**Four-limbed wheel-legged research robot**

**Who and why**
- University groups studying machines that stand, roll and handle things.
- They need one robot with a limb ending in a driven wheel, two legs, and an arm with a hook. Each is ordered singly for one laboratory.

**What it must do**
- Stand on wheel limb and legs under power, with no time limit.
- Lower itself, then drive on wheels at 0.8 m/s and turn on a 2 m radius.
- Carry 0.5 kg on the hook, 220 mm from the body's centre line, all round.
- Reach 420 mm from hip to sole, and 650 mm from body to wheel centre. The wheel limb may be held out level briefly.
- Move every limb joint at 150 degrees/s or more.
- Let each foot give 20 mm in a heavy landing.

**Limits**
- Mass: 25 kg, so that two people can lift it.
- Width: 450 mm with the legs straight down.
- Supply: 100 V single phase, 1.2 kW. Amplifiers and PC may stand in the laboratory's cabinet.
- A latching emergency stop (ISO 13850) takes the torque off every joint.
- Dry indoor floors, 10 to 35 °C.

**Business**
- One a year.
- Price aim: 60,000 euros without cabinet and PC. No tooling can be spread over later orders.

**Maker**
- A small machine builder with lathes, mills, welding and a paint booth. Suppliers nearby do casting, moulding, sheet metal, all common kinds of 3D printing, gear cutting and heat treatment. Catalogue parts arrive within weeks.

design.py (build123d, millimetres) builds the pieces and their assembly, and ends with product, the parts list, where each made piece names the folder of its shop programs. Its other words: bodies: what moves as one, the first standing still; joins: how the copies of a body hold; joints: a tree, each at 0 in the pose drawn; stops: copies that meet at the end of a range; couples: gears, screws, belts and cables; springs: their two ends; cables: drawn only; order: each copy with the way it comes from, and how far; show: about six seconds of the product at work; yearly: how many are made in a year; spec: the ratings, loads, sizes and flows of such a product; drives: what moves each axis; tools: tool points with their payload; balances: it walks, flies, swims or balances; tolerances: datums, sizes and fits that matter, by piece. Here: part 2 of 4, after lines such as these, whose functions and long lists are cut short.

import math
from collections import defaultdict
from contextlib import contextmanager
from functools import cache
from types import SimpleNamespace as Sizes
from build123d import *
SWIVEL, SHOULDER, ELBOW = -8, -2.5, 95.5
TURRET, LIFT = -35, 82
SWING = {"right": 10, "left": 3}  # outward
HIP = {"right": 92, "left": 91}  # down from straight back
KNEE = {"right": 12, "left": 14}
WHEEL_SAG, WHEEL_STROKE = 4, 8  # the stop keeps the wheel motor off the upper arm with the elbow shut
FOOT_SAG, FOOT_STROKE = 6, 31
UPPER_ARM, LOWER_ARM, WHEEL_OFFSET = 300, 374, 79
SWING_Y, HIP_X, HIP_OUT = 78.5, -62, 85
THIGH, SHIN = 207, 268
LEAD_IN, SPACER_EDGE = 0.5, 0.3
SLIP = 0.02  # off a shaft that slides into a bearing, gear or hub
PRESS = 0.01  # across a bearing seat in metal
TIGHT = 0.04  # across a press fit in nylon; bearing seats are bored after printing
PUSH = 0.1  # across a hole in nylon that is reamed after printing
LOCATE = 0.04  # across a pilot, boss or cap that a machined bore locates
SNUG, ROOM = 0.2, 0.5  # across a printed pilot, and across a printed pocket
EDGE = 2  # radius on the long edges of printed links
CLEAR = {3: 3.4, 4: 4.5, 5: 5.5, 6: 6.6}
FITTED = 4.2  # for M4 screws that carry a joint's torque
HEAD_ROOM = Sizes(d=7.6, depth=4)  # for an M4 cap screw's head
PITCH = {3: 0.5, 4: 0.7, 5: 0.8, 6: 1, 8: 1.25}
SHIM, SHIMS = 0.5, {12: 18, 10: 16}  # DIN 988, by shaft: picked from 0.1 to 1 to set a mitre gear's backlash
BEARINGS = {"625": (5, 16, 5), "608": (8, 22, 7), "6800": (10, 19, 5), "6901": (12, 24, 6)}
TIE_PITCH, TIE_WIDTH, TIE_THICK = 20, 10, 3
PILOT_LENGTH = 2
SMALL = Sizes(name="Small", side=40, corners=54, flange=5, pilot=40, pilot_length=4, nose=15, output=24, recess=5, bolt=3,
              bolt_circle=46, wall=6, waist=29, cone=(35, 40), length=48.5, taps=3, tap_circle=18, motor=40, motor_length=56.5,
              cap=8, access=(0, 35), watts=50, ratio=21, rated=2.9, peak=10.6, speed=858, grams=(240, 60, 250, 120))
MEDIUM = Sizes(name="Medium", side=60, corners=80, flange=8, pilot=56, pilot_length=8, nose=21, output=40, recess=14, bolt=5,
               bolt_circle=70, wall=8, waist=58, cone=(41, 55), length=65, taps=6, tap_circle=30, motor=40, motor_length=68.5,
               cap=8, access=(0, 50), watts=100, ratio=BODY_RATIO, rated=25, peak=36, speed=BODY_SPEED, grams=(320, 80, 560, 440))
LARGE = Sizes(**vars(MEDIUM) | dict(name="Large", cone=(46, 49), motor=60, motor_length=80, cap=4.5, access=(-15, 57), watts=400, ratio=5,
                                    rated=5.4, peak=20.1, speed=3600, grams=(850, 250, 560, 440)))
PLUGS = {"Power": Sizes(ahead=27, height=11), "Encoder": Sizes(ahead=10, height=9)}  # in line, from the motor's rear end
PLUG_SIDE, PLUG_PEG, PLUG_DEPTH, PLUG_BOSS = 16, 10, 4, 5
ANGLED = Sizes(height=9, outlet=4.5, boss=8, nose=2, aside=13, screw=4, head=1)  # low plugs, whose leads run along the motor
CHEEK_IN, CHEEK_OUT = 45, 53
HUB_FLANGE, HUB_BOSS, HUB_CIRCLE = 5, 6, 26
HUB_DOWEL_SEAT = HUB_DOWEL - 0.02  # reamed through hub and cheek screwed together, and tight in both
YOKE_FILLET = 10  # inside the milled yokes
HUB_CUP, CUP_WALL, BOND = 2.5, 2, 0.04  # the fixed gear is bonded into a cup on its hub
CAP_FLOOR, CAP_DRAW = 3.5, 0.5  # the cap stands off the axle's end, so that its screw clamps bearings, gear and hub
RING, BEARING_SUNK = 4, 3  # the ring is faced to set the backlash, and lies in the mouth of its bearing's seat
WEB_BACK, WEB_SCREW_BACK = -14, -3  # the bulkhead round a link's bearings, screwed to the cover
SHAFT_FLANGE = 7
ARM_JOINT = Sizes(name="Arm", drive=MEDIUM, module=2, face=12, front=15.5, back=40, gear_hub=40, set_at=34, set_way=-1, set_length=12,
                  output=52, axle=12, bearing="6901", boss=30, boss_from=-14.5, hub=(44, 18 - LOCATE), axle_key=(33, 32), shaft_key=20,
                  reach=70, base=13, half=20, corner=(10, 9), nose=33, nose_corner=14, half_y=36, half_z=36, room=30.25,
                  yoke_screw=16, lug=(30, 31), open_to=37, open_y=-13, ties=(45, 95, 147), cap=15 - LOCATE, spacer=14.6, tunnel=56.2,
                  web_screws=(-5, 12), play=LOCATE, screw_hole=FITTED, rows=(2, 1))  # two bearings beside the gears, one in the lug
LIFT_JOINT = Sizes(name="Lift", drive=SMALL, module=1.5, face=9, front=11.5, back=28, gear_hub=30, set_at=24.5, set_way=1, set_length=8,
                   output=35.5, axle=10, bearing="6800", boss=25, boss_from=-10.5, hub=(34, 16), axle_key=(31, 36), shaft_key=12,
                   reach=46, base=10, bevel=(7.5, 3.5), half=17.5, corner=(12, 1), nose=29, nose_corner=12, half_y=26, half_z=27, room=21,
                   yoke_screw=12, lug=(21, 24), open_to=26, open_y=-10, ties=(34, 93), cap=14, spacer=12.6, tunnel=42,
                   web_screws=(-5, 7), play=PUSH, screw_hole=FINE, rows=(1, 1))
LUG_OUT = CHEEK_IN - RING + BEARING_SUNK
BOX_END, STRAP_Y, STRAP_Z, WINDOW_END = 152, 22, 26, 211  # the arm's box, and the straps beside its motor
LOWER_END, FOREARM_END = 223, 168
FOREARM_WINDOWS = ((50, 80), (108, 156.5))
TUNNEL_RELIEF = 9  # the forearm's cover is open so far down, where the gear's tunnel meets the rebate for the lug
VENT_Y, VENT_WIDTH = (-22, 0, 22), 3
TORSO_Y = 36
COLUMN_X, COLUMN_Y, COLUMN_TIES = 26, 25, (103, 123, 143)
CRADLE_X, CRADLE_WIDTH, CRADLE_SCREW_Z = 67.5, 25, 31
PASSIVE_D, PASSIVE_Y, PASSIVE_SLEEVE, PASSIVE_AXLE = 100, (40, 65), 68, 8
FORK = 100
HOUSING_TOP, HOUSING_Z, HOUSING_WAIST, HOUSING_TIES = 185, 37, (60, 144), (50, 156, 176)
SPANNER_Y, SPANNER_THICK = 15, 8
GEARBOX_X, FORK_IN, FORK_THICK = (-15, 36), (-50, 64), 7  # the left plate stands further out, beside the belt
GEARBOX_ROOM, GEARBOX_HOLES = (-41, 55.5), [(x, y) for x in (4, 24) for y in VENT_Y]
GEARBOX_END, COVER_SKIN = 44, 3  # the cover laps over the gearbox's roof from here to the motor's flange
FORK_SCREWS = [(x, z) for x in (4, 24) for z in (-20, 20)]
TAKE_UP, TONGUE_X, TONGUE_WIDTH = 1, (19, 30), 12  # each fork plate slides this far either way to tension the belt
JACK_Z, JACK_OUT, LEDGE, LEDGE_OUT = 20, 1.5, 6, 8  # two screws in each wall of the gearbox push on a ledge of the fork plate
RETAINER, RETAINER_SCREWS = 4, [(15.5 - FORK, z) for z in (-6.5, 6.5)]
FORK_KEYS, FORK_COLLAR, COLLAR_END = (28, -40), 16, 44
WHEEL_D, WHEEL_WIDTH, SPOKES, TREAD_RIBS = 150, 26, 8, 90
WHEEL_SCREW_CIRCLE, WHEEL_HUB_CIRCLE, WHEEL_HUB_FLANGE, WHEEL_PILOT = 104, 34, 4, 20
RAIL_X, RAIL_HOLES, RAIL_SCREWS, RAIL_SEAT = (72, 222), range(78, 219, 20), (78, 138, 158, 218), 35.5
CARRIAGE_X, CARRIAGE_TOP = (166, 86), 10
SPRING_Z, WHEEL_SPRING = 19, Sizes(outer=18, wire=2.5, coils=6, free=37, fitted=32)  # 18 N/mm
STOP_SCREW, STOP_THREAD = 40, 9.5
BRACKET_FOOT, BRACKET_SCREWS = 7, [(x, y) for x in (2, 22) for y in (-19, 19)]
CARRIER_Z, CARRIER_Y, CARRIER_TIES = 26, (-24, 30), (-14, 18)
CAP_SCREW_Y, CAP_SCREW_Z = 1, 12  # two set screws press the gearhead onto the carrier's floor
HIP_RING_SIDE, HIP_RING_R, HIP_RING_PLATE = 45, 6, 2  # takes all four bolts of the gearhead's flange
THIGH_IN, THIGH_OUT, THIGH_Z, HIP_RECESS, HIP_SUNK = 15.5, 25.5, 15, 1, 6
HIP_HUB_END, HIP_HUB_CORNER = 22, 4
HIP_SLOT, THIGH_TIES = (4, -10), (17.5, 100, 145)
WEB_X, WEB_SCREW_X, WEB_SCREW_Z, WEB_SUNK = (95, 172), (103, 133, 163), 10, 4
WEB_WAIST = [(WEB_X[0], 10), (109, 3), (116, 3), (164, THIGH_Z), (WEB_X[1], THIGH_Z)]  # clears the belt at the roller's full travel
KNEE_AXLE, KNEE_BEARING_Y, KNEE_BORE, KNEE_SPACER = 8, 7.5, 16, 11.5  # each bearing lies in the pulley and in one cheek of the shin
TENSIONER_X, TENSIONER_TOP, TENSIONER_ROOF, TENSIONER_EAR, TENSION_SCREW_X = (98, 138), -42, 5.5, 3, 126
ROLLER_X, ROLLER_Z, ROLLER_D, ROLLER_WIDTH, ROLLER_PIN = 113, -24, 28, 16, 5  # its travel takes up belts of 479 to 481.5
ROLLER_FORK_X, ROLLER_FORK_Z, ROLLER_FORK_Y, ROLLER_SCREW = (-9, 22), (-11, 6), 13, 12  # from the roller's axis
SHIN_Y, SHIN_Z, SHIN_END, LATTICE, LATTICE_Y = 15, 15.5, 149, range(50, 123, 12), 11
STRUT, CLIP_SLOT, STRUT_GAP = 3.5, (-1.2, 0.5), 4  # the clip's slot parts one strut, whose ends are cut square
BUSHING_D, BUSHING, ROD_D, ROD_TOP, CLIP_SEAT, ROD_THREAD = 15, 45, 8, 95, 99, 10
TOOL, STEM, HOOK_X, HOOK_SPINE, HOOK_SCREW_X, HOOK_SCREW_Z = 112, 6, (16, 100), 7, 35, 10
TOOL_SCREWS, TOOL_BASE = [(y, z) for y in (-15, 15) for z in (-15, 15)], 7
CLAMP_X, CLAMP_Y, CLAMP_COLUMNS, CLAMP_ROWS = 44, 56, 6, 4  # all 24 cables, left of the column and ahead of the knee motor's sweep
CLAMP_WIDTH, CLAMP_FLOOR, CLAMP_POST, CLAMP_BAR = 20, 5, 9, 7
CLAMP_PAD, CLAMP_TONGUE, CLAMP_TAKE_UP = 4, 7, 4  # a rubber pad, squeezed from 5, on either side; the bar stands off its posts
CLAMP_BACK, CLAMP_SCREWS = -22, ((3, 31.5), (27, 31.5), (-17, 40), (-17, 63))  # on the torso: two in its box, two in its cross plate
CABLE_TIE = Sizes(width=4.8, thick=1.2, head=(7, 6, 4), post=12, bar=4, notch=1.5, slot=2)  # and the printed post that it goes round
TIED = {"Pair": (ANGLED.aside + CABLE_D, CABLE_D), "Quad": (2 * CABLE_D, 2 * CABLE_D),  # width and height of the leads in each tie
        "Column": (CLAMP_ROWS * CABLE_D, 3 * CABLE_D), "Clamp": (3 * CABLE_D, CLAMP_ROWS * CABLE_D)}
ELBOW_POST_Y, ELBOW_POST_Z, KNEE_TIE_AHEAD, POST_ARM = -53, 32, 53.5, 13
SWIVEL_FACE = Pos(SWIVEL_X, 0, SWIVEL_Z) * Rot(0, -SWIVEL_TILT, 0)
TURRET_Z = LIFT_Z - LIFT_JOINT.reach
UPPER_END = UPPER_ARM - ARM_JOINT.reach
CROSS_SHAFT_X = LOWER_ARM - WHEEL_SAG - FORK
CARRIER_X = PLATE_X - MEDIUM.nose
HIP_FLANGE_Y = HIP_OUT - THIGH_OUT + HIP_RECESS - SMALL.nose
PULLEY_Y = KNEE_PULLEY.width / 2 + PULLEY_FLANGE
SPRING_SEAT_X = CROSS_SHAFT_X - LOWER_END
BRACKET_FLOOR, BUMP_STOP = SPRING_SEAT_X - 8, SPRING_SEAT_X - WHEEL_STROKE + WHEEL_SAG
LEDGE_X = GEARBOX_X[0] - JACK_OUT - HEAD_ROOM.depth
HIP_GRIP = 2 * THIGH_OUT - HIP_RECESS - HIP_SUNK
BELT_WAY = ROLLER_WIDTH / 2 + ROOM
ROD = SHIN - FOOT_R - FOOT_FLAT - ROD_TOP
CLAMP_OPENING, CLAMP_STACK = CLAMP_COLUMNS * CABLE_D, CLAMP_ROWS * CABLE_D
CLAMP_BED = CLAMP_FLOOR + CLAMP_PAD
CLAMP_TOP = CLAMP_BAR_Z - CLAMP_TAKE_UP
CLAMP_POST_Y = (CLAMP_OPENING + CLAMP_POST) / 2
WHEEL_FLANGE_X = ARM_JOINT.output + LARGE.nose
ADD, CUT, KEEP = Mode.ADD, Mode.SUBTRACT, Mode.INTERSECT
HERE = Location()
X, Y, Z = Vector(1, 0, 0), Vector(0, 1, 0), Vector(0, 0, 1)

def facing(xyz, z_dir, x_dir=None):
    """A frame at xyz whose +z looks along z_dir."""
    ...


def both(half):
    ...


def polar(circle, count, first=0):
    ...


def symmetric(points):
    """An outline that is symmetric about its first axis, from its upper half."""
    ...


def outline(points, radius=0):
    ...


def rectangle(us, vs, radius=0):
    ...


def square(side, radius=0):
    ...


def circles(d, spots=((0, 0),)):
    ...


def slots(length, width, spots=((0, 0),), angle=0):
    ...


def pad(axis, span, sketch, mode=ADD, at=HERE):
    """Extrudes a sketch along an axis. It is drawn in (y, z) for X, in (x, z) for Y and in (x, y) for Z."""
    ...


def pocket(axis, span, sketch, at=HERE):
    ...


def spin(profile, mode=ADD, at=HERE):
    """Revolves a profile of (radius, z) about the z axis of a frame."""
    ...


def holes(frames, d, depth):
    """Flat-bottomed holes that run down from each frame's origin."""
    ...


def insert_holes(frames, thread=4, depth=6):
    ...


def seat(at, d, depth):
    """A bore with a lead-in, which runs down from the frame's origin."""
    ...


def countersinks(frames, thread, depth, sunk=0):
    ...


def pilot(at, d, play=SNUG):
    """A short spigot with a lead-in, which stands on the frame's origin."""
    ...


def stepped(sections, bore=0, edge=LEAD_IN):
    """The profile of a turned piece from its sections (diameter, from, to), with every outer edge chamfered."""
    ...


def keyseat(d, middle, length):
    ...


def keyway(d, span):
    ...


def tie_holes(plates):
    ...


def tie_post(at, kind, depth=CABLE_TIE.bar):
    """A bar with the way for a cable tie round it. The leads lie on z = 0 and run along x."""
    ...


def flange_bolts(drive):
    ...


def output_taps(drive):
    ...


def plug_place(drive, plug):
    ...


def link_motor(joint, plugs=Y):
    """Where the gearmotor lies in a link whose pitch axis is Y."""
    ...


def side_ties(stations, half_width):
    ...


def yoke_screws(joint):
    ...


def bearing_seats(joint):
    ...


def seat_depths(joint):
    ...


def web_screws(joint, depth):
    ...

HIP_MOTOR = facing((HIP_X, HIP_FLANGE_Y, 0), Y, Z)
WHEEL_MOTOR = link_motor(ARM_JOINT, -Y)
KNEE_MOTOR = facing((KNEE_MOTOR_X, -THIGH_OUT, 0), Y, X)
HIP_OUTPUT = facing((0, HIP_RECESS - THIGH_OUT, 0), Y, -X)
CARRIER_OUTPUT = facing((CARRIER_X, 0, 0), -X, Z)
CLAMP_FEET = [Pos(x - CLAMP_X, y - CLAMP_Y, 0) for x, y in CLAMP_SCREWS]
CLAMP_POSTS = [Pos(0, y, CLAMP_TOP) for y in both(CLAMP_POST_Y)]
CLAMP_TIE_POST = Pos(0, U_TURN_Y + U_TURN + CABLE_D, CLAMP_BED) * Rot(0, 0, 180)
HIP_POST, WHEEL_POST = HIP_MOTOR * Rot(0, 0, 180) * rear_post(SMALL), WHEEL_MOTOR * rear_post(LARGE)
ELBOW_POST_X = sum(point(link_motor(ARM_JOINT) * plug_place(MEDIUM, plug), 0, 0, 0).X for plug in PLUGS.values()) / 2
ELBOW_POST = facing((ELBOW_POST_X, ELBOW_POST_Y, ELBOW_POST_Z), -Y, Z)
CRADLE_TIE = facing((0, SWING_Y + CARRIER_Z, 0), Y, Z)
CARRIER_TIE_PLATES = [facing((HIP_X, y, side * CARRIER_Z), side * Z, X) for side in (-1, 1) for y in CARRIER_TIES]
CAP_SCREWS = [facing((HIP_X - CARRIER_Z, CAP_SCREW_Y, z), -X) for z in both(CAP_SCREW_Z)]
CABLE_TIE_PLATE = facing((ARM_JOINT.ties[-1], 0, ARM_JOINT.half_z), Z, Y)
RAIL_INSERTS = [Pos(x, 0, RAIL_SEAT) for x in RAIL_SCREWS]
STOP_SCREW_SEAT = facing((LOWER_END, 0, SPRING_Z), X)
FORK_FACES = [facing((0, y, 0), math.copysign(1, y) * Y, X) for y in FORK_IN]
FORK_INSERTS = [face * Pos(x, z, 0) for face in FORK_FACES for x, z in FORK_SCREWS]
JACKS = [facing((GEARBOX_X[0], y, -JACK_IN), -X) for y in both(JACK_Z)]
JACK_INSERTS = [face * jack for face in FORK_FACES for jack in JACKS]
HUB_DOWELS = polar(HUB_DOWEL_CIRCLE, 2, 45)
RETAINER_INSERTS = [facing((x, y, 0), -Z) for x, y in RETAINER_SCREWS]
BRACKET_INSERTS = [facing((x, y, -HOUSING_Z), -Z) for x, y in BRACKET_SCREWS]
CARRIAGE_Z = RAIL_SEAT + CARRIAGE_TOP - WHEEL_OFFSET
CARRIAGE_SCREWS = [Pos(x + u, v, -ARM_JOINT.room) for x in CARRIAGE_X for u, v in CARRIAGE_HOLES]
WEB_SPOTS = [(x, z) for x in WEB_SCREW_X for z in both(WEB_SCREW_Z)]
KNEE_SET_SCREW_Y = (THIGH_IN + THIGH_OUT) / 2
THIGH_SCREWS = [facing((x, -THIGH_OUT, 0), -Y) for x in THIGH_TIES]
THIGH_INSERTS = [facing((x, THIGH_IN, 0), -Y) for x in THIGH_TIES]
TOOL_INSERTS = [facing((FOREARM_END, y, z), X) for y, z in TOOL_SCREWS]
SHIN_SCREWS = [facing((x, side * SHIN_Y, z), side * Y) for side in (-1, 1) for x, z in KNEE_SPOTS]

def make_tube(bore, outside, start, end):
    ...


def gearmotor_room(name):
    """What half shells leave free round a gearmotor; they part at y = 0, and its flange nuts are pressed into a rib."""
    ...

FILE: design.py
def make_motor_cradle():
    gap, width = (MEDIUM.motor + ROOM) / 2, both(CRADLE_WIDTH / 2)
    inner, outer, foot = SWING_Y - CARRIER_Z, SWING_Y + CARRIER_Z, TORSO_Y + TIE_THICK
    with BuildPart() as cradle:
        pad("X", width, outline([(inner, 0), (outer, 0), (outer, CARRIER_Z - 3), (outer - 3, CARRIER_Z), (foot, CARRIER_Z), (foot, CRADLE_SCREW_Z + 5),
                                 (TORSO_Y, CRADLE_SCREW_Z + 5), (TORSO_Y, gap), (inner, 10)]))
        pocket("X", width, rectangle((SWING_Y - gap, SWING_Y + gap), (0, gap)))
        pocket("Y", (TORSO_Y, foot), circles(CLEAR[4], [(0, CRADLE_SCREW_Z)]))
        tie_holes([CRADLE_TIE])
    return cradle.part


def make_cable_clamp():  # takes the tether's pull off the plugs
    half, outer, length = CLAMP_OPENING / 2, CLAMP_OPENING / 2 + CLAMP_POST, both(CLAMP_WIDTH / 2)
    with BuildPart() as clamp:
        pad("Z", (0, CLAMP_TOP), rectangle(length, both(outer), 1))
        pocket("X", length, rectangle(both(half), (0, CLAMP_TOP)))
        pad("Z", (0, CLAMP_FLOOR), rectangle((CLAMP_BACK - CLAMP_X, length[1]), (COLUMN_Y + ROOM - CLAMP_Y, outer), 2))
        pad("Z", (0, CLAMP_BED), rectangle(length, (half, CLAMP_TIE_POST.position.Y + TIED["Clamp"][0] / 2 + CABLE_TIE.notch)))  # shelf for the front leads
        tie_post(CLAMP_TIE_POST, "Clamp")
        countersinks([foot * Pos(0, 0, CLAMP_FLOOR) for foot in CLAMP_FEET], 4, CLAMP_FLOOR)
        insert_holes(CLAMP_POSTS, depth=20)
    return clamp.part


def make_clamp_bar():  # its tongue goes down between the posts
    with BuildPart() as bar:
        pad("Z", (0, CLAMP_BAR), rectangle(both(CLAMP_WIDTH / 2), both(CLAMP_OPENING / 2 + CLAMP_POST), 1))
        pad("Z", (-CLAMP_TONGUE, 0), rectangle(both(CLAMP_WIDTH / 2), both((CLAMP_OPENING - ROOM) / 2)))
        chamfer(bar.edges().group_by(Axis.Z)[0].filter_by(Axis.X), LEAD_IN)
        pocket("Z", (0, CLAMP_BAR), circles(CLEAR[4], [(0, y) for y in both(CLAMP_POST_Y)]))
    return bar.part


def yoke_outline(joint, back=0, radius=0):
    """A fork on an output flange at x = 0, with the fixed gear's cheek at -y."""
    (gear_corner, lug_corner), end, base = joint.corner, joint.reach + joint.half, joint.base
    inner = [(base + gear_corner, -CHEEK_IN), (base, gear_corner - CHEEK_IN), (base, CHEEK_IN - lug_corner), (base + lug_corner, CHEEK_IN)]
    with BuildSketch() as fork:
        Polygon((-back, gear_corner + 5 + back - CHEEK_OUT), (gear_corner + 5, -CHEEK_OUT), (end, -CHEEK_OUT), (end, -CHEEK_IN), *inner, (end, CHEEK_IN),
                (end, CHEEK_OUT), (lug_corner + 5, CHEEK_OUT), (-back, CHEEK_OUT - lug_corner - 5 - back), align=None)
        if radius:
            fillet(fork.vertices().filter_by(lambda corner: any((Vector(corner) - spot).length < 0.01 for spot in inner)), radius)
    return fork.sketch


def yoke_body(joint, radius, pilot_play):
    pad("Z", both(joint.half), yoke_outline(joint, radius=radius))
    pad("Y", both(CHEEK_OUT), slots(2 * (joint.reach + joint.half), 2 * joint.half), KEEP)
    pilot(facing((0, 0, 0), -X), joint.drive.recess, pilot_play)
    screws = [screw * Pos(0, 0, joint.base) for screw in yoke_screws(joint)]
    holes(screws, joint.screw_hole, joint.base)
    holes(screws, HEAD_ROOM.d, HEAD_ROOM.depth)
    pocket("Y", both(CHEEK_OUT), circles(joint.screw_hole, polar(HUB_CIRCLE, 4)), Pos(joint.reach, 0, 0))
    for side, d in ((-1, joint.hub[1]), (1, joint.cap)):
        seat(facing((joint.reach, side * CHEEK_OUT, 0), side * Y), d + joint.play, CHEEK_OUT - CHEEK_IN)


def make_arm_yoke():
    with BuildPart() as fork:
        yoke_body(ARM_JOINT, YOKE_FILLET, LOCATE)
        pocket("Y", (-CHEEK_OUT, -CHEEK_IN), circles(HUB_DOWEL_SEAT, HUB_DOWELS), Pos(ARM_JOINT.reach, 0, 0))
    return fork.part


def make_turret_yoke():
    joint = LIFT_JOINT
    (gear_corner, lug_corner), (along, back) = joint.corner, joint.bevel
    with BuildPart() as fork:
        yoke_body(joint, 0, SNUG)
        for side in (-1, 1):  # the link passes the base's edges at the ends of its range
            pocket("Y", (gear_corner - CHEEK_IN, CHEEK_IN - lug_corner),
                   outline([(joint.base, side * (joint.half - along)), (joint.base - back, side * joint.half), (joint.base, side * joint.half)]))
        for side, d in ((-1, joint.hub[1]), (1, joint.cap)):
            seat(facing((joint.reach, side * CHEEK_IN, 0), -side * Y), d + joint.play, CHEEK_OUT - CHEEK_IN)
    return fork.part


def nose_outline(joint, end, wall=0):
    x, z, corner = wall - joint.nose, joint.half_z - wall, joint.nose_corner - 0.6 * wall
    return outline(symmetric([(x, z - corner), (x + corner, z), (end, z)]))


def link_box(joint, end):
    """The box of a link round its gearmotor, with the hood over its gears, open at -y. The walking gear turns in a tunnel."""
    bulkhead, hood = joint.output + joint.drive.nose - joint.drive.wall, joint.half_z - joint.room
    pad("X", (-joint.nose, end), rectangle(both(joint.half_y), both(joint.half_z), EDGE))
    pad("Y", both(joint.half_y), nose_outline(joint, end), KEEP)
    pocket("Y", (-joint.half_y, joint.open_y), nose_outline(joint, joint.open_to, hood))
    pocket("Y", (-joint.half_y, joint.lug[0]), nose_outline(joint, joint.front - ROOM, hood))
    pocket("Z", both(joint.room), rectangle((-joint.nose, 0), (-joint.half_y, joint.open_y)))
    pocket("X", (0, bulkhead), circles(joint.tunnel))
    driver_holes(joint, bulkhead)
    tie_holes(side_ties(joint.ties, joint.half_y))


def driver_holes(joint, end):  # ways to the flange bolts
    for y, z in flange_bolts(joint.drive):
        pocket("X", (-joint.nose if y > 0 else 0, end), circles(joint.drive.bolt * 1.5 + 1.5, [(y, z)]))


def arm_box(end):
    joint = ARM_JOINT
    link_box(joint, BOX_END)
    pocket("Z", both(joint.half_z), outline([(-joint.nose, joint.open_y), (22, joint.open_y), (joint.open_to, -joint.half_y), (-joint.nose, -joint.half_y)]))
    pad("X", (BOX_END, end), rectangle(both(STRAP_Y), both(STRAP_Z), EDGE))
    pocket("Y", both(STRAP_Y), rectangle((BOX_END, WINDOW_END), both((MEDIUM.motor + ROOM) / 2)))
    add(link_motor(joint) * gearmotor_room("Medium"), mode=CUT)
    pocket("Y", both(joint.half_y), outline(symmetric([(-12, 0), (0, 6.5), (12, 0)]), 2), Pos(61, 0, 0))  # inspection holes at the output and the input clamp
    pocket("Y", both(joint.half_y), slots(20, 12, [(120, 0)]))


def main_half(shell, joint):
    """The half above z = 0, with the whole bearing lug and the bulkhead that takes the gears' force to roof, floor and side wall."""
    (lug_in, lug_end), flat = joint.lug, joint.front - ROOM
    bore, outside, _ = BEARINGS[joint.bearing]
    with BuildPart() as half:
        add(shell)
        split(bisect_by=Plane.XY)
        pad("Y", (joint.open_y, lug_in), outline([(WEB_BACK, -joint.room), (flat - SNUG, -joint.room), (flat - SNUG, 0), (flat, 0), (flat, joint.room),
                                                  (WEB_BACK, joint.room)]))
        driver_holes(joint, flat)
        pad("Y", (lug_in, LUG_OUT), nose_outline(joint, lug_end))
        with BuildSketch() as boss:  # a flat clears the walking gear
            Circle(joint.boss / 2)
            add(rectangle((flat - SNUG, joint.boss), both(joint.boss)), mode=CUT)
        pad("Y", (joint.boss_from, LUG_OUT), boss.sketch)
        pocket("Y", (joint.boss_from, LUG_OUT), circles(bore + 5))
        for mouth, depth in zip(bearing_seats(joint), seat_depths(joint)):
            seat(mouth, outside - TIGHT, depth)
        insert_holes(web_screws(joint, joint.room))
    return half.part


def cover_half(shell, joint):
    lug_in, lug_end = joint.lug
    with BuildPart() as half:
        add(shell)
        split(bisect_by=Plane.XY, keep=Keep.BOTTOM)
        pocket("Z", (-joint.half_z, 0), rectangle((-joint.nose, lug_end + SNUG), (lug_in - SNUG, LUG_OUT)))
        countersinks(web_screws(joint, joint.half_z), 4, joint.half_z - joint.room)
    return half.part


@cache
def upper_arm():
    with BuildPart() as arm:
        arm_box(UPPER_END)
        pocket("Z", (ARM_JOINT.room, ARM_JOINT.half_z), slots(40, VENT_WIDTH, [(115, y) for y in VENT_Y]))
        tie_holes([CABLE_TIE_PLATE])
        seat(facing((UPPER_END, 0, 0), X), MEDIUM.recess + SNUG, PILOT_LENGTH + 1)
        insert_holes([Pos(UPPER_END, 0, 0) * screw for screw in yoke_screws(ARM_JOINT)], depth=9)
    return arm.part


def make_upper_arm():
    return main_half(upper_arm(), ARM_JOINT)


def make_upper_arm_cover():
    return cover_half(upper_arm(), ARM_JOINT)


@cache
def lower_arm():
    with BuildPart() as arm:
        arm_box(LOWER_END)
        pad("Z", (STRAP_Z, ARM_JOINT.half_z), rectangle((BOX_END, LOWER_END), both(8)))  # bed of the rail
        pocket("Z", (RAIL_SEAT, ARM_JOINT.half_z), rectangle((RAIL_X[0] - 1, LOWER_END), both(4.6)))
        insert_holes(RAIL_INSERTS, 3)
        insert_holes([STOP_SCREW_SEAT], 5, LOWER_END - WINDOW_END)
        fin = [ELBOW_POST_X + x for x in both(TIED["Pair"][0] / 2 + CABLE_TIE.notch)]  # carries the tie of the elbow motor's leads
        pad("X", fin, rectangle((ELBOW_POST_Y + CABLE_TIE.notch, EDGE - STRAP_Y), ((MEDIUM.motor + ROOM) / 2, STRAP_Z)))
        pad("X", fin, rectangle((ELBOW_POST_Y, ELBOW_POST_Y + CABLE_TIE.bar), (STRAP_Z - 3, ELBOW_POST_Z)))
        tie_post(ELBOW_POST, "Pair")
    return arm.part


def make_lower_arm():
    return main_half(lower_arm(), ARM_JOINT)


def make_lower_arm_cover():
    return cover_half(lower_arm(), ARM_JOINT)


@cache
def forearm():
    joint, gap = LIFT_JOINT, (SMALL.side + ROOM) / 2
    with BuildPart() as arm:
        link_box(joint, FOREARM_END)
        add(link_motor(joint) * gearmotor_room("Small"), mode=CUT)
        for window in FOREARM_WINDOWS:
            for side in (-1, 1):
                pocket("Y", (side * gap, side * joint.half_y), rectangle(window, both(gap)))
        insert_holes(TOOL_INSERTS)
    return arm.part


def make_forearm():
    return main_half(forearm(), LIFT_JOINT)


def make_forearm_cover():
    lug_in, lug_end = LIFT_JOINT.lug
    with BuildPart() as cover:
        add(cover_half(forearm(), LIFT_JOINT))
        pocket("X", (0, lug_end + SNUG), rectangle((0, lug_in), (-TUNNEL_RELIEF, 0)))
    return cover.part


def make_tool_stem():
    head = HOOK_X[1]
    with BuildPart() as stem:
        for x, y, z in ((0, 22, 25), (2, 22, 25), (HOOK_X[0], STEM, STEM)):
            with BuildSketch(Plane.YZ.offset(x)):
                Rectangle(2 * y, 2 * z)
        loft(ruled=True)
        pad("X", (HOOK_X[0], head), square(2 * STEM))
        pad("X", (head, head + TOOL_BASE), rectangle(both(STEM), both(15), 2))
        pad("X", (head + TOOL_BASE, TOOL), square(8, 2))
        pocket("X", (0, HOOK_X[0]), circles(CLEAR[4], TOOL_SCREWS))
        pocket("X", (TIE_THICK, HOOK_X[0]), circles(8.5, TOOL_SCREWS))
        pocket("X", (head, head + TOOL_BASE), circles(CLEAR[4], [(0, z) for z in both(HOOK_SCREW_Z)]))
        insert_holes([Pos(HOOK_SCREW_X, 0, STEM)], depth=2 * STEM)
    return stem.part


def make_tool_hook():
    (start, end), spine, leg, top, lip = HOOK_X, STEM + HOOK_SPINE, 8, 35, 5
    with BuildPart() as hook:
        pad("Y", both(STEM - 1), rectangle(HOOK_X, (STEM, top), 1))
        pocket("Y", both(STEM), rectangle((start + leg, end - leg), (spine, top - lip), 1))
        pocket("Y", both(STEM), rectangle((start + leg + lip, end - leg - lip), (top - lip, top)))
        holes([Pos(HOOK_SCREW_X, 0, spine)], CLEAR[4], HOOK_SPINE)
        insert_holes([facing((end, 0, HOOK_SCREW_Z), X)])
    return hook.part


@cache
def wheel_housing():
    (bottom, top), (right, left), side, room = GEARBOX_X, FORK_IN, ARM_JOINT.half_y, ARM_JOINT.room
    with BuildPart() as housing:
        pad("X", (top, HOUSING_TOP), rectangle(both(side), both(HOUSING_Z), 4))
        pad("Z", both(HOUSING_Z), outline([(bottom, right), (top - 3, right), (GEARBOX_END, -side), (GEARBOX_END, side), (top, side), (top, left), (bottom, left)]))
        for sign in (-1, 1):  # it narrows toward the right fork plate
            pocket("X", (bottom, GEARBOX_END), outline([(-side, sign * HOUSING_Z), (right, sign * HOUSING_Z), (right, sign * 28)]))
        pocket("X", (bottom, top - 7), rectangle(GEARBOX_ROOM, both(room - 1)))  # room for gears and pulley
        pocket("X", (bottom, WHEEL_FLANGE_X - LARGE.wall), square(2 * room))
        for face in FORK_FACES:  # seats of the cross shaft's bearings, and grooves that guide the fork plates
            seat(face, BEARINGS["6800"][1] - TIGHT, 2 * FORK_BEARING)
            pocket("Z", (-PILOT_LENGTH - SNUG, 0), rectangle((TONGUE_X[0] - TAKE_UP - SNUG, TONGUE_X[1] + TAKE_UP + SNUG), both((TONGUE_WIDTH + SNUG) / 2)), face)
        insert_holes(JACK_INSERTS, depth=9)
        # the gearmotor slides in from behind, up to the wall that its flange is bolted to
        pocket("X", (WHEEL_FLANGE_X, HOUSING_TOP), square(2 * room))
        seat(WHEEL_MOTOR * Rot(180, 0, 0), LARGE.pilot + LOCATE, LARGE.wall)
        pocket("Z", (0, LARGE.wall), circles(CLEAR[LARGE.bolt], flange_bolts(LARGE)), WHEEL_MOTOR)
        notch = PLUG_SIDE / 2 + ROOM  # for the power plug
        pocket("Z", (0, side), rectangle((-notch, ANGLED.aside + ANGLED.outlet + ROOM), both(notch)), WHEEL_MOTOR * plug_place(LARGE, PLUGS["Power"]))
        for sign in (-1, 1):
            pocket("Y", (sign * room, sign * side), rectangle(HOUSING_WAIST, both(HOUSING_Z)))
            behind = WHEEL_FLANGE_X + LARGE.flange  # a spanner reaches the lower nuts through the floor
            pocket("Z", (-HOUSING_Z, -room), rectangle((behind - 1, behind + SPANNER_THICK), (sign * SPANNER_Y, sign * side), 2))
        pocket("Z", (room, HOUSING_Z), slots(30, VENT_WIDTH, [(162, y) for y in VENT_Y]))
        pocket("Z", (room, HOUSING_Z), circles(CLEAR[3], [(139, y) for y in both(TIE_PITCH / 2)]))
        pocket("Z", (room - 1, HOUSING_Z), circles(CLEAR[3], GEARBOX_HOLES))
        pocket("Z", (-HOUSING_Z, CARRIAGE_Z), rectangle((CARRIAGE_X[1] - 21, HOUSING_TOP), both(10.2)))  # bed of the carriages
        countersinks(CARRIAGE_SCREWS, 3, 5)
        tie_holes(side_ties(HOUSING_TIES, side))
        insert_holes(FORK_INSERTS + BRACKET_INSERTS)
    return housing.part


def cover_share(gap):
    """What belongs to the cover: the upper half behind the gearbox, but for the motor's wall and the inner roof that braces it."""
    with BuildPart() as share:
        pad("X", (GEARBOX_END - gap, HOUSING_TOP), rectangle(both(HOUSING_Z), (0, HOUSING_Z)))
        pocket("X", (0, WHEEL_FLANGE_X + SNUG - gap), rectangle(both(ARM_JOINT.room + SNUG - gap), (0, HOUSING_Z - COVER_SKIN - gap)))
    return share.part


def make_wheel_housing():
    """One piece holds both bearings of the cross shaft and the gearhead's pilot, and so the mesh of the mitre gears."""
    with BuildPart() as housing:
        add(wheel_housing())
        add(cover_share(SNUG), mode=CUT)
    return housing.part


def make_wheel_housing_cover():
    post, face, arm = WHEEL_POST.position, -ARM_JOINT.room, ANGLED.aside + ANGLED.outlet + ROOM
    end = post.X + CABLE_TIE.post / 2
    with BuildPart() as cover:
        add(wheel_housing())
        add(cover_share(0), mode=KEEP)
        pad("X", (HOUSING_TOP, end), rectangle((-ARM_JOINT.half_y, face), (arm, arm + POST_ARM)))  # carries the tie of the motor's leads
        pad("X", (end - CABLE_TIE.post, end), rectangle((post.Y, post.Y + CABLE_TIE.bar), (post.Z, arm + POST_ARM)))
        tie_post(WHEEL_POST, "Pair")
    return cover.part

def make_spring_bracket():
    floor, under, foot, width = BRACKET_FLOOR, BRACKET_FLOOR - 7, -HOUSING_Z - BRACKET_FOOT, STRAP_Y + 5
    guard, cup, cup_end = -WHEEL_OFFSET - STRAP_Z - 5, [(0, SPRING_Z - WHEEL_OFFSET)], SPRING_SEAT_X - STOP_SCREW + WHEEL_SAG
    with BuildPart() as bracket:
        pad("Y", both(width), outline([(-6, -HOUSING_Z), (floor, -HOUSING_Z), (floor, guard), (78, guard), (78, guard - 6), (floor, guard - 6),
                                       (under, guard + 1), (under, foot), (-6, foot)]))
        for side in (-1, 1):
            pad("Y", (side * (width - 4), side * width), outline([(floor, guard), (78, guard), (floor, guard + 36)]))
            pad("Y", (side * 8, side * 12), outline([(under, foot), (-6, foot), (under, foot - 34)]))
        pad("X", (cup_end, BUMP_STOP), circles(WHEEL_SPRING.outer + 7, cup))  # spring cup, whose rim is the bump stop
        seat(facing((BUMP_STOP, *cup[0]), X), WHEEL_SPRING.outer + 1, BUMP_STOP - SPRING_SEAT_X + WHEEL_SPRING.fitted)
        pocket("X", (cup_end, floor), circles(CLEAR[6], cup))
        pocket("Z", (foot, -HOUSING_Z), circles(CLEAR[4], BRACKET_SCREWS))
    return bracket.part


def make_fork_plate():
    shafts, (_, outside, width) = [(0, 0), (-FORK, 0)], BEARINGS["6800"]
    with BuildPart() as plate:
        with BuildSketch():
            add(outline(symmetric([(31, 26), (-4, 26), (-FORK - 1, 14)]), 3))
            with Locations(shafts[1]):
                Circle(14)
        extrude(amount=FORK_THICK)
        for side in (-1, 1):  # two ribs converge toward the axle
            pad("Z", (FORK_THICK, FORK_THICK + 5), outline([(17, side * 11), (17, side * 15), (9 - FORK, side * 9), (9 - FORK, side * 5)]))
        pad("Y", both(26), outline([(31, 0), (31, FORK_THICK), (17, FORK_THICK), (7, FORK_THICK + 5), (22 - FORK, FORK_THICK + 5), (9 - FORK, FORK_THICK),
                                    (-FORK - 15, FORK_THICK), (-FORK - 15, 0)]), KEEP)
        pad("Z", (-PILOT_LENGTH, 0), rectangle(TONGUE_X, both(TONGUE_WIDTH / 2), 1))
        pad("Z", (-LEDGE_OUT, 0), rectangle((LEDGE_X - LEDGE, LEDGE_X), both(JACK_Z + 3), 1))
        holes([jack * Pos(0, 0, GEARBOX_X[0] - LEDGE_X + LEDGE) for jack in JACKS], 3.6, LEDGE)  # for the jack screws' key
        pocket("Z", (0, FORK_THICK), slots(FITTED + 2 * TAKE_UP, FITTED, FORK_SCREWS))
        pocket("Z", (0, FORK_THICK), circles(15, shafts))
        seat(facing((-FORK, 0, 0), -Z), outside - TIGHT, width)
        insert_holes(RETAINER_INSERTS, 3, 5.5)
    return plate.part


def make_bearing_retainer():  # keeps the axle's bearing in its fork plate
    with BuildPart() as retainer:
        pad("Z", (-RETAINER, 0), circles(26, [(-FORK, 0)]))
        pad("Z", (-RETAINER, 0), rectangle((-FORK, 21 - FORK), both(12), 2))
        pocket("Z", (-RETAINER, 0), circles(16, [(-FORK, 0)]))
        countersinks([spot * Pos(0, 0, RETAINER) for spot in RETAINER_INSERTS], 3, RETAINER)
    return retainer.part


def make_wheel_half():
    r, width = WHEEL_D / 2, WHEEL_WIDTH / 2
    with BuildPart() as wheel:
        with BuildSketch():
            Circle(r)
            with PolarLocations(r, TREAD_RIBS):
                Rectangle(4, 2.4, mode=CUT)
        extrude(amount=width)
        with BuildSketch() as windows:
            Circle(r - 13)
            Circle(24, mode=CUT)
            with PolarLocations(r / 2, SPOKES):
                Rectangle(r, 12, mode=CUT)
            fillet(windows.vertices(), 2)
        extrude(amount=width, mode=CUT)
        seat(Pos(0, 0, width), WHEEL_PILOT + SNUG, width)
        pocket("Z", (0, width), circles(CLEAR[4], polar(WHEEL_SCREW_CIRCLE, 4, 45)))
        insert_holes([Pos(x, y, width) for x, y in polar(WHEEL_HUB_CIRCLE, 4, 45)], depth=10)
    return wheel.part


def hip_box(x0, x1, span):
    pad("Y", span, rectangle((x0, x1), both(CARRIER_Z), 4))
    add(HIP_MOTOR * gearmotor_room("Small"), mode=CUT)
    tie_holes(CARRIER_TIE_PLATES)


def make_hip_carrier():
    base, floor = CARRIER_X - HIP_X - (SMALL.side + ROOM) / 2, HIP_X + SMALL.side / 2
    with BuildPart() as carrier:
        hip_box(HIP_X - CARRIER_Z, CARRIER_X, (CARRIER_Y[0], HIP_FLANGE_Y + SMALL.wall))
        split(bisect_by=Plane.YZ.offset(HIP_X))
        pad("X", (floor, CARRIER_X), rectangle([CAP_SCREW_Y + y for y in both(3)], both(SMALL.side / 2 - 2)))  # seat under the set screws
        pilot(facing((CARRIER_X, 0, 0), X), MEDIUM.recess)
        countersinks([CARRIER_OUTPUT * Pos(u, v, base) for u, v in output_taps(MEDIUM)], 4, base, base - 7)
    return carrier.part


def make_hip_cap():
    post, back = HIP_POST.position, HIP_X - CARRIER_Z
    end = post.Y - CABLE_TIE.post / 2
    with BuildPart() as cap:
        hip_box(HIP_X - CARRIER_Z, CARRIER_X, CARRIER_Y)
        split(bisect_by=Plane.YZ.offset(HIP_X), keep=Keep.BOTTOM)
        insert_holes(CAP_SCREWS)
        # an arm inside the knee motor's arc ties the hip motor's leads beyond that motor's end
        pad("Y", (end, CARRIER_Y[0]), rectangle((back, HIP_X - (SMALL.motor + ROOM) / 2), (post.Z, post.Z + POST_ARM)))
        pad("Y", (end, end + CABLE_TIE.post), rectangle((back, post.X), (post.Z, post.Z + CABLE_TIE.bar)))
        tie_post(HIP_POST, "Pair")
    return cap.part


def hip_hub_outline(grip=0):
    """Round behind the hip's axis and square ahead of it, where it drives the thigh."""
    r = (SMALL.output - grip) / 2
    with BuildSketch() as hub:
        Circle(r)
        add(rectangle((0, HIP_HUB_END - grip / 2), both(r)))
        fillet(hub.vertices().group_by(Axis.X)[-1], HIP_HUB_CORNER - grip / 2)
    return hub.sketch


def thigh_side(side):
    """One side plate with its half of the block round the hip hub, and the knee axle's seat."""
    head, outer = [(-15, 5), (-4, THIGH_Z)], (side * THIGH_IN, side * THIGH_OUT)
    pad("Y", outer, outline(symmetric([*head, (THIGH + 5, THIGH_Z), (THIGH + 12, 7)])))
    pad("Y", (0, side * THIGH_IN), outline(symmetric([*head, (26, THIGH_Z)])))
    pocket("Y", (0, side * THIGH_IN), hip_hub_outline(TIGHT))
    extrude(Plane.XZ.location * hip_hub_outline(TIGHT - 2 * LEAD_IN), amount=LEAD_IN, dir=side * Y, taper=45, mode=CUT)
    pad("Y", (side * (KNEE_BEARING_Y + BEARINGS["608"][2]), side * THIGH_IN), circles(KNEE_SPACER, [(THIGH, 0)]))  # bears on the inner ring
    seat(facing((THIGH, side * THIGH_OUT, 0), side * Y), KNEE_AXLE + PUSH, THIGH_OUT)
    insert_holes([Pos(THIGH, side * KNEE_SET_SCREW_Y, THIGH_Z)], depth=2 * THIGH_Z)
    insert_holes([facing((x, side * THIGH_OUT, z), side * Y) for x, z in WEB_SPOTS[:4]])


def make_inner_thigh():
    with BuildPart() as thigh:
        thigh_side(-1)
        pad("Z", (0, THIGH_OUT - THIGH_IN), square(SMALL.side + 6, 6), at=KNEE_MOTOR)
        pad("Y", both(THIGH_IN), outline(symmetric(WEB_WAIST)))
        seat(KNEE_MOTOR * Rot(180, 0, 0), SMALL.pilot + SNUG, THIGH_OUT - THIGH_IN)
        pocket("Z", (0, THIGH_OUT - THIGH_IN), circles(CLEAR[3], flange_bolts(SMALL)), KNEE_MOTOR)
        seat(facing((0, -THIGH_OUT, 0), -Y), SMALL.output + SNUG, THIGH_OUT - THIGH_IN)
        pocket("Z", both(THIGH_Z), slots(7, 2.5, [HIP_SLOT]))
        insert_holes([facing((x, THIGH_IN, z), Y) for x, z in WEB_SPOTS[4:]], depth=9)
        countersinks(THIGH_SCREWS, 4, THIGH_OUT + THIGH_IN)
    return thigh.part


def make_outer_thigh():
    with BuildPart() as thigh:
        thigh_side(1)
        pocket("Y", (THIGH_IN, THIGH_OUT - HIP_SUNK), circles(SMALL.output + SNUG))
        holes([HIP_OUTPUT * Pos(u, v, HIP_GRIP + HIP_SUNK) for u, v in output_taps(SMALL)], HEAD_ROOM.d, HIP_SUNK)
        pocket("Y", (THIGH_IN, THIGH_OUT), circles(CLEAR[4], WEB_SPOTS[4:]))
        pocket("Y", (THIGH_OUT - WEB_SUNK, THIGH_OUT), circles(HEAD_ROOM.d, WEB_SPOTS[4:]))
        insert_holes(THIGH_INSERTS)
    return thigh.part


def make_tensioner():
    side, roof = THIGH_OUT + TENSIONER_EAR, TENSIONER_TOP + TENSIONER_ROOF
    right = [(THIGH_OUT, -THIGH_Z), (THIGH_OUT, -4), (side, -4), (side, TENSIONER_TOP + 8), (side - 8, TENSIONER_TOP)]
    guide = rectangle([ROLLER_X + x + math.copysign(SNUG, x) for x in ROLLER_FORK_X], both(ROLLER_FORK_Y + SNUG))
    with BuildPart() as bridge:
        pad("X", TENSIONER_X, outline([*right, *((-y, z) for y, z in reversed(right))]))
        pocket("X", TENSIONER_X, rectangle(both(BELT_WAY), (roof, -THIGH_Z)))  # way for the belt
        pocket("Y", both(BELT_WAY), circles(ROLLER_D + 2 * ROOM, [(ROLLER_X, roof - ROLLER_FORK_Z[0])]))  # room for the roller
        pocket("Z", (roof, -THIGH_Z), guide)  # guide of the roller fork
        eye = (TENSIONER_X[0], TENSIONER_X[0] + 3)
        pad("X", eye, rectangle(both(7), (TENSIONER_TOP - 14, TENSIONER_TOP + 2), 1))  # eye for a cable tie
        pocket("X", eye, slots(7, 2.5, [(0, TENSIONER_TOP - 7)], 90))
        pocket("Y", both(side), circles(CLEAR[4], [(x, -WEB_SCREW_Z) for x in WEB_SCREW_X[:2]]))
        insert_holes([facing((TENSION_SCREW_X, 0, TENSIONER_TOP), -Z)])
    return bridge.part


def make_roller_fork():
    bridge = [(ROLLER_FORK_X[0], ROLLER_FORK_Z[0]), (ROLLER_D / 4, ROLLER_FORK_Z[0]), (ROLLER_D / 4, 0), (ROLLER_FORK_X[1], 0),
              (ROLLER_FORK_X[1], ROLLER_FORK_Z[1]), (ROLLER_FORK_X[0], ROLLER_FORK_Z[1])]
    with BuildPart() as fork:
        pad("Y", both(ROLLER_FORK_Y), rectangle(ROLLER_FORK_X, ROLLER_FORK_Z, 1))
        pocket("Y", both(BELT_WAY), outline(bridge))
        pocket("Y", both(BELT_WAY), circles(ROLLER_D + 2 * ROOM))
        pad("Y", both(BELT_WAY), circles(ROLLER_PIN + 3))  # bosses on the inner rings
        pocket("Y", both(ROLLER_WIDTH / 2), circles(ROLLER_PIN + 3))
        pocket("Y", both(ROLLER_FORK_Y), circles(ROLLER_PIN + SNUG))
    return fork.part


def make_shin():
    nodes = [(x, LATTICE_Y * (-1) ** k) for k, x in enumerate(LATTICE)]
    shoulder, stop, slot = SHIN_END - BUSHING, ROD_TOP - FOOT_STROKE, [CLIP_SEAT - FOOT_SAG + x for x in CLIP_SLOT]
    (strut_x, strut_y), slope, gap_x = nodes[3], 2 * LATTICE_Y / LATTICE.step, sum(slot) / 2
    gap = Pos(gap_x, strut_y + slope * (gap_x - strut_x), 0) * Rot(0, 0, math.degrees(math.atan(slope)))
    with BuildPart() as shin:
        pad("X", (0, SHIN_END - 9), rectangle(both(SHIN_Y), both(SHIN_Z), EDGE))
        pad("Y", both(SHIN_Y), circles(2 * SHIN_Z))
        pad("X", (SHIN_END - 9, SHIN_END - 6), rectangle(both(SHIN_Y), both(SHIN_Z + 1.5), EDGE))
        spin([(0, 0), (13, 0), (11, 6), (0, 6)], at=facing((SHIN_END - 6, 0, 0), X))
        pocket("Z", both(SHIN_Z), rectangle((-SHIN_Z - 5, 46), both(PULLEY_Y), 2))  # fork for the pulley and its belt
        with BuildSketch() as lattice:
            add(rectangle((LATTICE[0], SHIN_END - 13), both(LATTICE_Y)))
            for start, end in zip(nodes, nodes[1:]):
                SlotArc(Edge.make_line(start, end), STRUT, mode=CUT)
            add(rectangle((LATTICE[-1] - 1, LATTICE[-1] + 2), both(LATTICE_Y)), mode=CUT)
        extrude(amount=SHIN_Z, both=True, mode=CUT)
        pad("X", (CLIP_SEAT, LATTICE[-1]), circles(2 * LATTICE_Y + 1))  # sleeve of the bushing
        pad("X", (stop - 4, stop), rectangle(both(LATTICE_Y), both(7)))  # the rod's upper stop
        pocket("X", (stop, CLIP_SEAT), circles(14))
        pocket("X", (CLIP_SEAT, shoulder), circles(ROD_D + 1))
        pocket("Z", (0, SHIN_Z), rectangle(slot, both(6.5)))  # the clip goes in here
        pocket("Z", (0, SHIN_Z), square(STRUT_GAP), gap)
        seat(facing((SHIN_END, 0, 0), X), BUSHING_D + PUSH, BUSHING)  # the spring keeps the bushing in
        for side in (-1, 1):
            seat(facing((0, side * SHIN_Y, 0), side * Y), BEARINGS["608"][1] - TIGHT, SHIN_Y)
        countersinks(SHIN_SCREWS, 3, SHIN_Y - PULLEY_Y)
    return shin.part


# ================================================================ turned and milled pieces, all about z
def gear_shaft_sections(joint):
    drive, back, end = joint.drive, joint.output - joint.back - SHIM, joint.output - joint.front - 0.5
    shoulder = [(20, SHAFT_FLANGE, back)] if back > SHAFT_FLANGE else []
    return [(drive.recess - SLIP, -PILOT_LENGTH, 0), (max(drive.output, 28), 0, SHAFT_FLANGE), *shoulder, (joint.axle - SLIP, back, end)]


def gear_shaft_key(joint):
    _, start, end = gear_shaft_sections(joint)[-1]
    return (start + end) / 2


SHAFT_COUNTERBORE = (7.5, 4.2)


def gear_shaft(joint):
    with BuildPart() as shaft:
        spin(stepped(gear_shaft_sections(joint)))
        pocket("Z", (0, SHAFT_FLANGE), circles(CLEAR[4], output_taps(joint.drive)))
        if joint is LIFT_JOINT:  # the gear lies on the flange, over the screw heads
            pocket("Z", (SHAFT_FLANGE - SHAFT_COUNTERBORE[1], SHAFT_FLANGE), circles(SHAFT_COUNTERBORE[0], output_taps(joint.drive)))
        keyseat(joint.axle, gear_shaft_key(joint), joint.shaft_key)
    return shaft.part


def make_arm_gear_shaft():
    return gear_shaft(ARM_JOINT)


def make_lift_gear_shaft():
    return gear_shaft(LIFT_JOINT)


def gear_hub_sections(joint):
    (flange, boss), back = joint.hub, joint.back - CHEEK_IN
    cup = [(flange, back - HUB_CUP, back + CUP_WALL), (boss, back + CUP_WALL, -HUB_FLANGE)] if back < -HUB_FLANGE else []
    return [*cup, (flange, -HUB_FLANGE if cup else back - HUB_CUP, 0), (boss, 0, HUB_BOSS)]


def gear_hub(joint):
    with BuildPart() as hub:
        spin(stepped(gear_hub_sections(joint), joint.axle, SPACER_EDGE))
        seat(facing((0, 0, joint.back - CHEEK_IN - HUB_CUP), -Z), joint.gear_hub + BOND, HUB_CUP)
        keyway(joint.axle, (joint.back - CHEEK_IN, HUB_BOSS))
        pocket("Z", (-HUB_FLANGE, 0), circles(4, polar(HUB_CIRCLE, 4)))
        if joint is ARM_JOINT:
            pocket("Z", (-HUB_FLANGE, 0), circles(HUB_DOWEL_SEAT, HUB_DOWELS))
    return hub.part


def make_arm_gear_hub():
    return gear_hub(ARM_JOINT)


def make_lift_gear_hub():
    return gear_hub(LIFT_JOINT)


AXLE_ENDS, AXLE_THREAD, AXLE_DRILL = (CAP_FLOOR + CAP_DRAW - CHEEK_OUT, CHEEK_IN + HUB_BOSS), 9, 13


def axle_sections(joint):
    return [(joint.axle - SLIP, *AXLE_ENDS), (joint.axle + 4, AXLE_ENDS[1], CHEEK_OUT)]


def end_thread(end):
    holes([end], 4, AXLE_THREAD)
    holes([end], 4 - PITCH[4], AXLE_DRILL)


def axle(joint):
    with BuildPart() as shaft:
        spin(stepped(axle_sections(joint)))
        keyseat(joint.axle, *joint.axle_key)
        end_thread(facing((0, 0, AXLE_ENDS[0]), -Z))
    return shaft.part


def make_arm_axle():
    return axle(ARM_JOINT)


def make_lift_axle():
    return axle(LIFT_JOINT)


AXLE_CAP, CAP_NOSE = CHEEK_OUT - LUG_OUT + BEARING_SUNK, 3.5


def cap_sections(joint):
    if joint.cap - joint.spacer < 1:
        return [(joint.cap, -AXLE_CAP, 0)]
    return [(joint.spacer, -AXLE_CAP, CAP_NOSE - AXLE_CAP), (joint.cap, CAP_NOSE - AXLE_CAP, 0)]


def axle_cap(joint):
    """A cup over the axle's end: it slides in the cheek and bears on the bearing's inner ring."""
    with BuildPart() as cap:
        spin(stepped(cap_sections(joint), joint.axle, SPACER_EDGE))
        pad("Z", (-CAP_FLOOR, 0), circles(joint.axle + 2 * SPACER_EDGE))
        countersinks([HERE], 4, CAP_FLOOR)
    return cap.part


def make_axle_cap():
    return axle_cap(ARM_JOINT)


def make_lift_cap():
    return axle_cap(LIFT_JOINT)


def ring_sections(joint):
    """Its collar centres it in the bearing's seat until the axle comes."""
    return [(joint.spacer, 0, 1), (BEARINGS[joint.bearing][1] - ROOM, 1, RING)]


def sleeve_sections(ends, bore, length):
    """Its belly centres it in the bore between two bearings."""
    return [(ends, 0, 2), (bore - ROOM, 2, length - 2), (ends, length - 2, length)]


def link_sleeve(joint):
    return sleeve_sections(joint.spacer, joint.axle + 5, LUG_OUT - joint.boss_from - sum(seat_depths(joint)))


SPACERS = {"Arm ring": (12.1, ring_sections(ARM_JOINT)), "Lift ring": (10.1, ring_sections(LIFT_JOINT)),  # bore, outside
           "Arm sleeve": (12.1, link_sleeve(ARM_JOINT)), "Lift sleeve": (10.1, link_sleeve(LIFT_JOINT)),
           "Knee spacer": (8.1, sleeve_sections(KNEE_SPACER, KNEE_BORE, 2 * KNEE_BEARING_Y))}


def spacer(name):
    bore, sections = SPACERS[name]
    with BuildPart() as ring:
        spin(stepped(sections, bore, SPACER_EDGE))
    return ring.part


def make_arm_ring():
    return spacer("Arm ring")


def make_lift_ring():
    return spacer("Lift ring")


def make_arm_sleeve():
    return spacer("Arm sleeve")


def make_lift_sleeve():
    return spacer("Lift sleeve")


def make_knee_spacer():
    return spacer("Knee spacer")


ROLLER_SECTIONS, ROLLER_BORE = [(ROLLER_D, *both(ROLLER_WIDTH / 2))], 12


def make_roller():
    _, outside, width = BEARINGS["625"]
    with BuildPart() as roller:
        spin(stepped(ROLLER_SECTIONS, ROLLER_BORE))
        for side in (-1, 1):
            seat(facing((0, 0, side * ROLLER_WIDTH / 2), side * Z), outside - TIGHT, width)
    return roller.part


def wheel_shaft_sections(seats, journal, collar):
    """Two journals beyond the shoulders at seats, and a collar behind the gear or hub."""
    belt_end, gear_end = seats
    return [(10 + PRESS, belt_end - journal, belt_end), (12 - SLIP, belt_end, collar), (FORK_COLLAR, collar, COLLAR_END),
            (12 - SLIP, COLLAR_END, gear_end), (10 + PRESS, gear_end, gear_end + journal)]


FORK_BEARING = BEARINGS["6800"][2]
FORK_SHAFT_SECTIONS = wheel_shaft_sections((-FORK_IN[1], -FORK_IN[0]), FORK_BEARING - SNUG, ARM_JOINT.back)
CROSS_SHAFT_SECTIONS = wheel_shaft_sections((FORK_BEARING - FORK_IN[1], -FORK_BEARING - FORK_IN[0]), FORK_BEARING + FORK_THICK - 1, ARM_JOINT.back + SHIM)


def keyed_shaft(sections):
    spin(stepped(sections, edge=SPACER_EDGE))
    for middle in FORK_KEYS:
        keyseat(12, middle, ARM_JOINT.shaft_key)


def make_fork_shaft():
    with BuildPart() as shaft:
        keyed_shaft(FORK_SHAFT_SECTIONS)
        end_thread(facing((0, 0, FORK_SHAFT_SECTIONS[0][1]), -Z))
        end_thread(Pos(0, 0, FORK_SHAFT_SECTIONS[-1][2]))
    return shaft.part


def make_cross_shaft():
    with BuildPart() as shaft:
        keyed_shaft(CROSS_SHAFT_SECTIONS)
    return shaft.part


WHEEL_HUB_FACE = WHEEL_WIDTH / 2 + WHEEL_HUB_FLANGE
WHEEL_HUB_SECTIONS = [(WHEEL_PILOT, 5, WHEEL_WIDTH / 2), (WHEEL_HUB_CIRCLE + 10, WHEEL_WIDTH / 2, WHEEL_HUB_FACE), (24, WHEEL_HUB_FACE, ARM_JOINT.back)]
WHEEL_HUB_SET_SCREW = facing((0, 12, FORK_KEYS[0]), Y)


def make_wheel_hub():
    with BuildPart() as hub:
        spin(stepped(WHEEL_HUB_SECTIONS, 12))
        keyway(12, (0, ARM_JOINT.back))
        pocket("Z", (0, WHEEL_HUB_FACE), circles(CLEAR[4], polar(WHEEL_HUB_CIRCLE, 4, 45)))
        holes([WHEEL_HUB_SET_SCREW], 4, 12)
    return hub.part


PASSIVE_END = PASSIVE_SLEEVE + 12
PASSIVE_AXLE_SECTIONS = [(PASSIVE_AXLE, -PASSIVE_END, PASSIVE_END)]


def make_passive_axle():
    with BuildPart() as shaft:
        spin(stepped(PASSIVE_AXLE_SECTIONS, edge=1))
    return shaft.part


ROD_SECTIONS = [(6, -ROD_THREAD, 0), (ROD_D, 0, ROD)]
ROD_RELIEF = Sizes(d=4.6, start=-2, width=2)
ROD_GROOVE = Sizes(d=6, start=ROD + ROD_TOP - CLIP_SEAT, width=0.75)  # DIN 6799


def make_foot_rod():
    with BuildPart() as rod:
        spin(stepped(ROD_SECTIONS))
        for groove in (ROD_GROOVE, ROD_RELIEF):
            end = groove.start + groove.width
            spin([(groove.d / 2, groove.start), (ROD_D, groove.start), (ROD_D, end), (groove.d / 2, end)], CUT)
    return rod.part


HIP_HUB_BLOCK = [THIGH_OUT - HIP_RECESS + y for y in both(THIGH_IN)]


def make_hip_hub():
    """Three screws clamp it to the gearhead's output at z = 0, metal on metal, and the thigh's halves are pressed over it."""
    with BuildPart() as hub:
        pad("Z", HIP_HUB_BLOCK, hip_hub_outline())
        spin(stepped([(SMALL.recess - SLIP, -PILOT_LENGTH, 0), (SMALL.output, 0, HIP_GRIP)], edge=SPACER_EDGE))
        pocket("Z", (0, HIP_GRIP), circles(FITTED, polar(SMALL.tap_circle, SMALL.taps, 180)))
        pocket("Z", HIP_HUB_BLOCK, circles(CLEAR[4], [(THIGH_TIES[0], 0)]))
    return hub.part


HIP_RING_BORE, HIP_RING_THICK = SMALL.pilot + PUSH, SMALL.wall + HIP_RING_PLATE


def make_hip_ring():
    """One half lies on the gearhead's flange and closes its pilot; the other clamps the carrier's wall against that flange."""
    with BuildPart() as ring:
        pad("Z", (0, HIP_RING_THICK), square(HIP_RING_SIDE, HIP_RING_R))
        pocket("Z", (0, SMALL.wall), rectangle(both(HIP_RING_SIDE), (-SNUG, HIP_RING_SIDE)))
        seat(facing((0, 0, 0), -Z), HIP_RING_BORE, HIP_RING_THICK)
        pocket("Z", (0, HIP_RING_THICK), circles(CLEAR[3], flange_bolts(SMALL)))
    return ring.part


def make_wheel_spring():
    return make_tube(WHEEL_SPRING.outer - 2 * WHEEL_SPRING.wire, WHEEL_SPRING.outer, 0, WHEEL_SPRING.fitted)


# ================================================================ frames of the links, first on the torso, then on the floor
SIDES = {"right": -1, "left": 1}
frames = {"torso": HERE, "root yoke": SWIVEL_FACE * Rot(SWIVEL, 0, 0)}
frames["upper arm"] = frames["root yoke"] * Pos(ARM_JOINT.reach, 0, 0) * Rot(0, SHOULDER, 0)
frames["elbow yoke"] = frames["upper arm"] * Pos(UPPER_END, 0, 0) * Rot(180, 0, 0)  # turned over: its gear is on the left
frames["lower arm"] = frames["elbow yoke"] * Pos(ARM_JOINT.reach, 0, 0) * Rot(0, -ELBOW, 0)
frames["wheel unit"] = frames["lower arm"] * Pos(CROSS_SHAFT_X, 0, WHEEL_OFFSET) * Rot(0, 0, 180)
frames["turret"] = Pos(0, 0, TURRET_Z) * Rot(0, 0, 180 + TURRET) * Rot(0, -90, 0)
frames["forearm"] = frames["turret"] * Pos(LIFT_JOINT.reach, 0, 0) * Rot(0, LIFT, 0)
for side, sign in SIDES.items():
    frames[f"{side} hip"] = Pos(0, sign * SWING_Y, 0) * Rot(sign * SWING[side], 0, 0)
    frames[f"{side} thigh"] = frames[f"{side} hip"] * Pos(HIP_X, sign * HIP_OUT, 0) * Rot(0, 180 - HIP[side], 0)
    frames[f"{side} shin"] = frames[f"{side} thigh"] * Pos(THIGH, 0, 0) * Rot(0, -KNEE[side], 0)
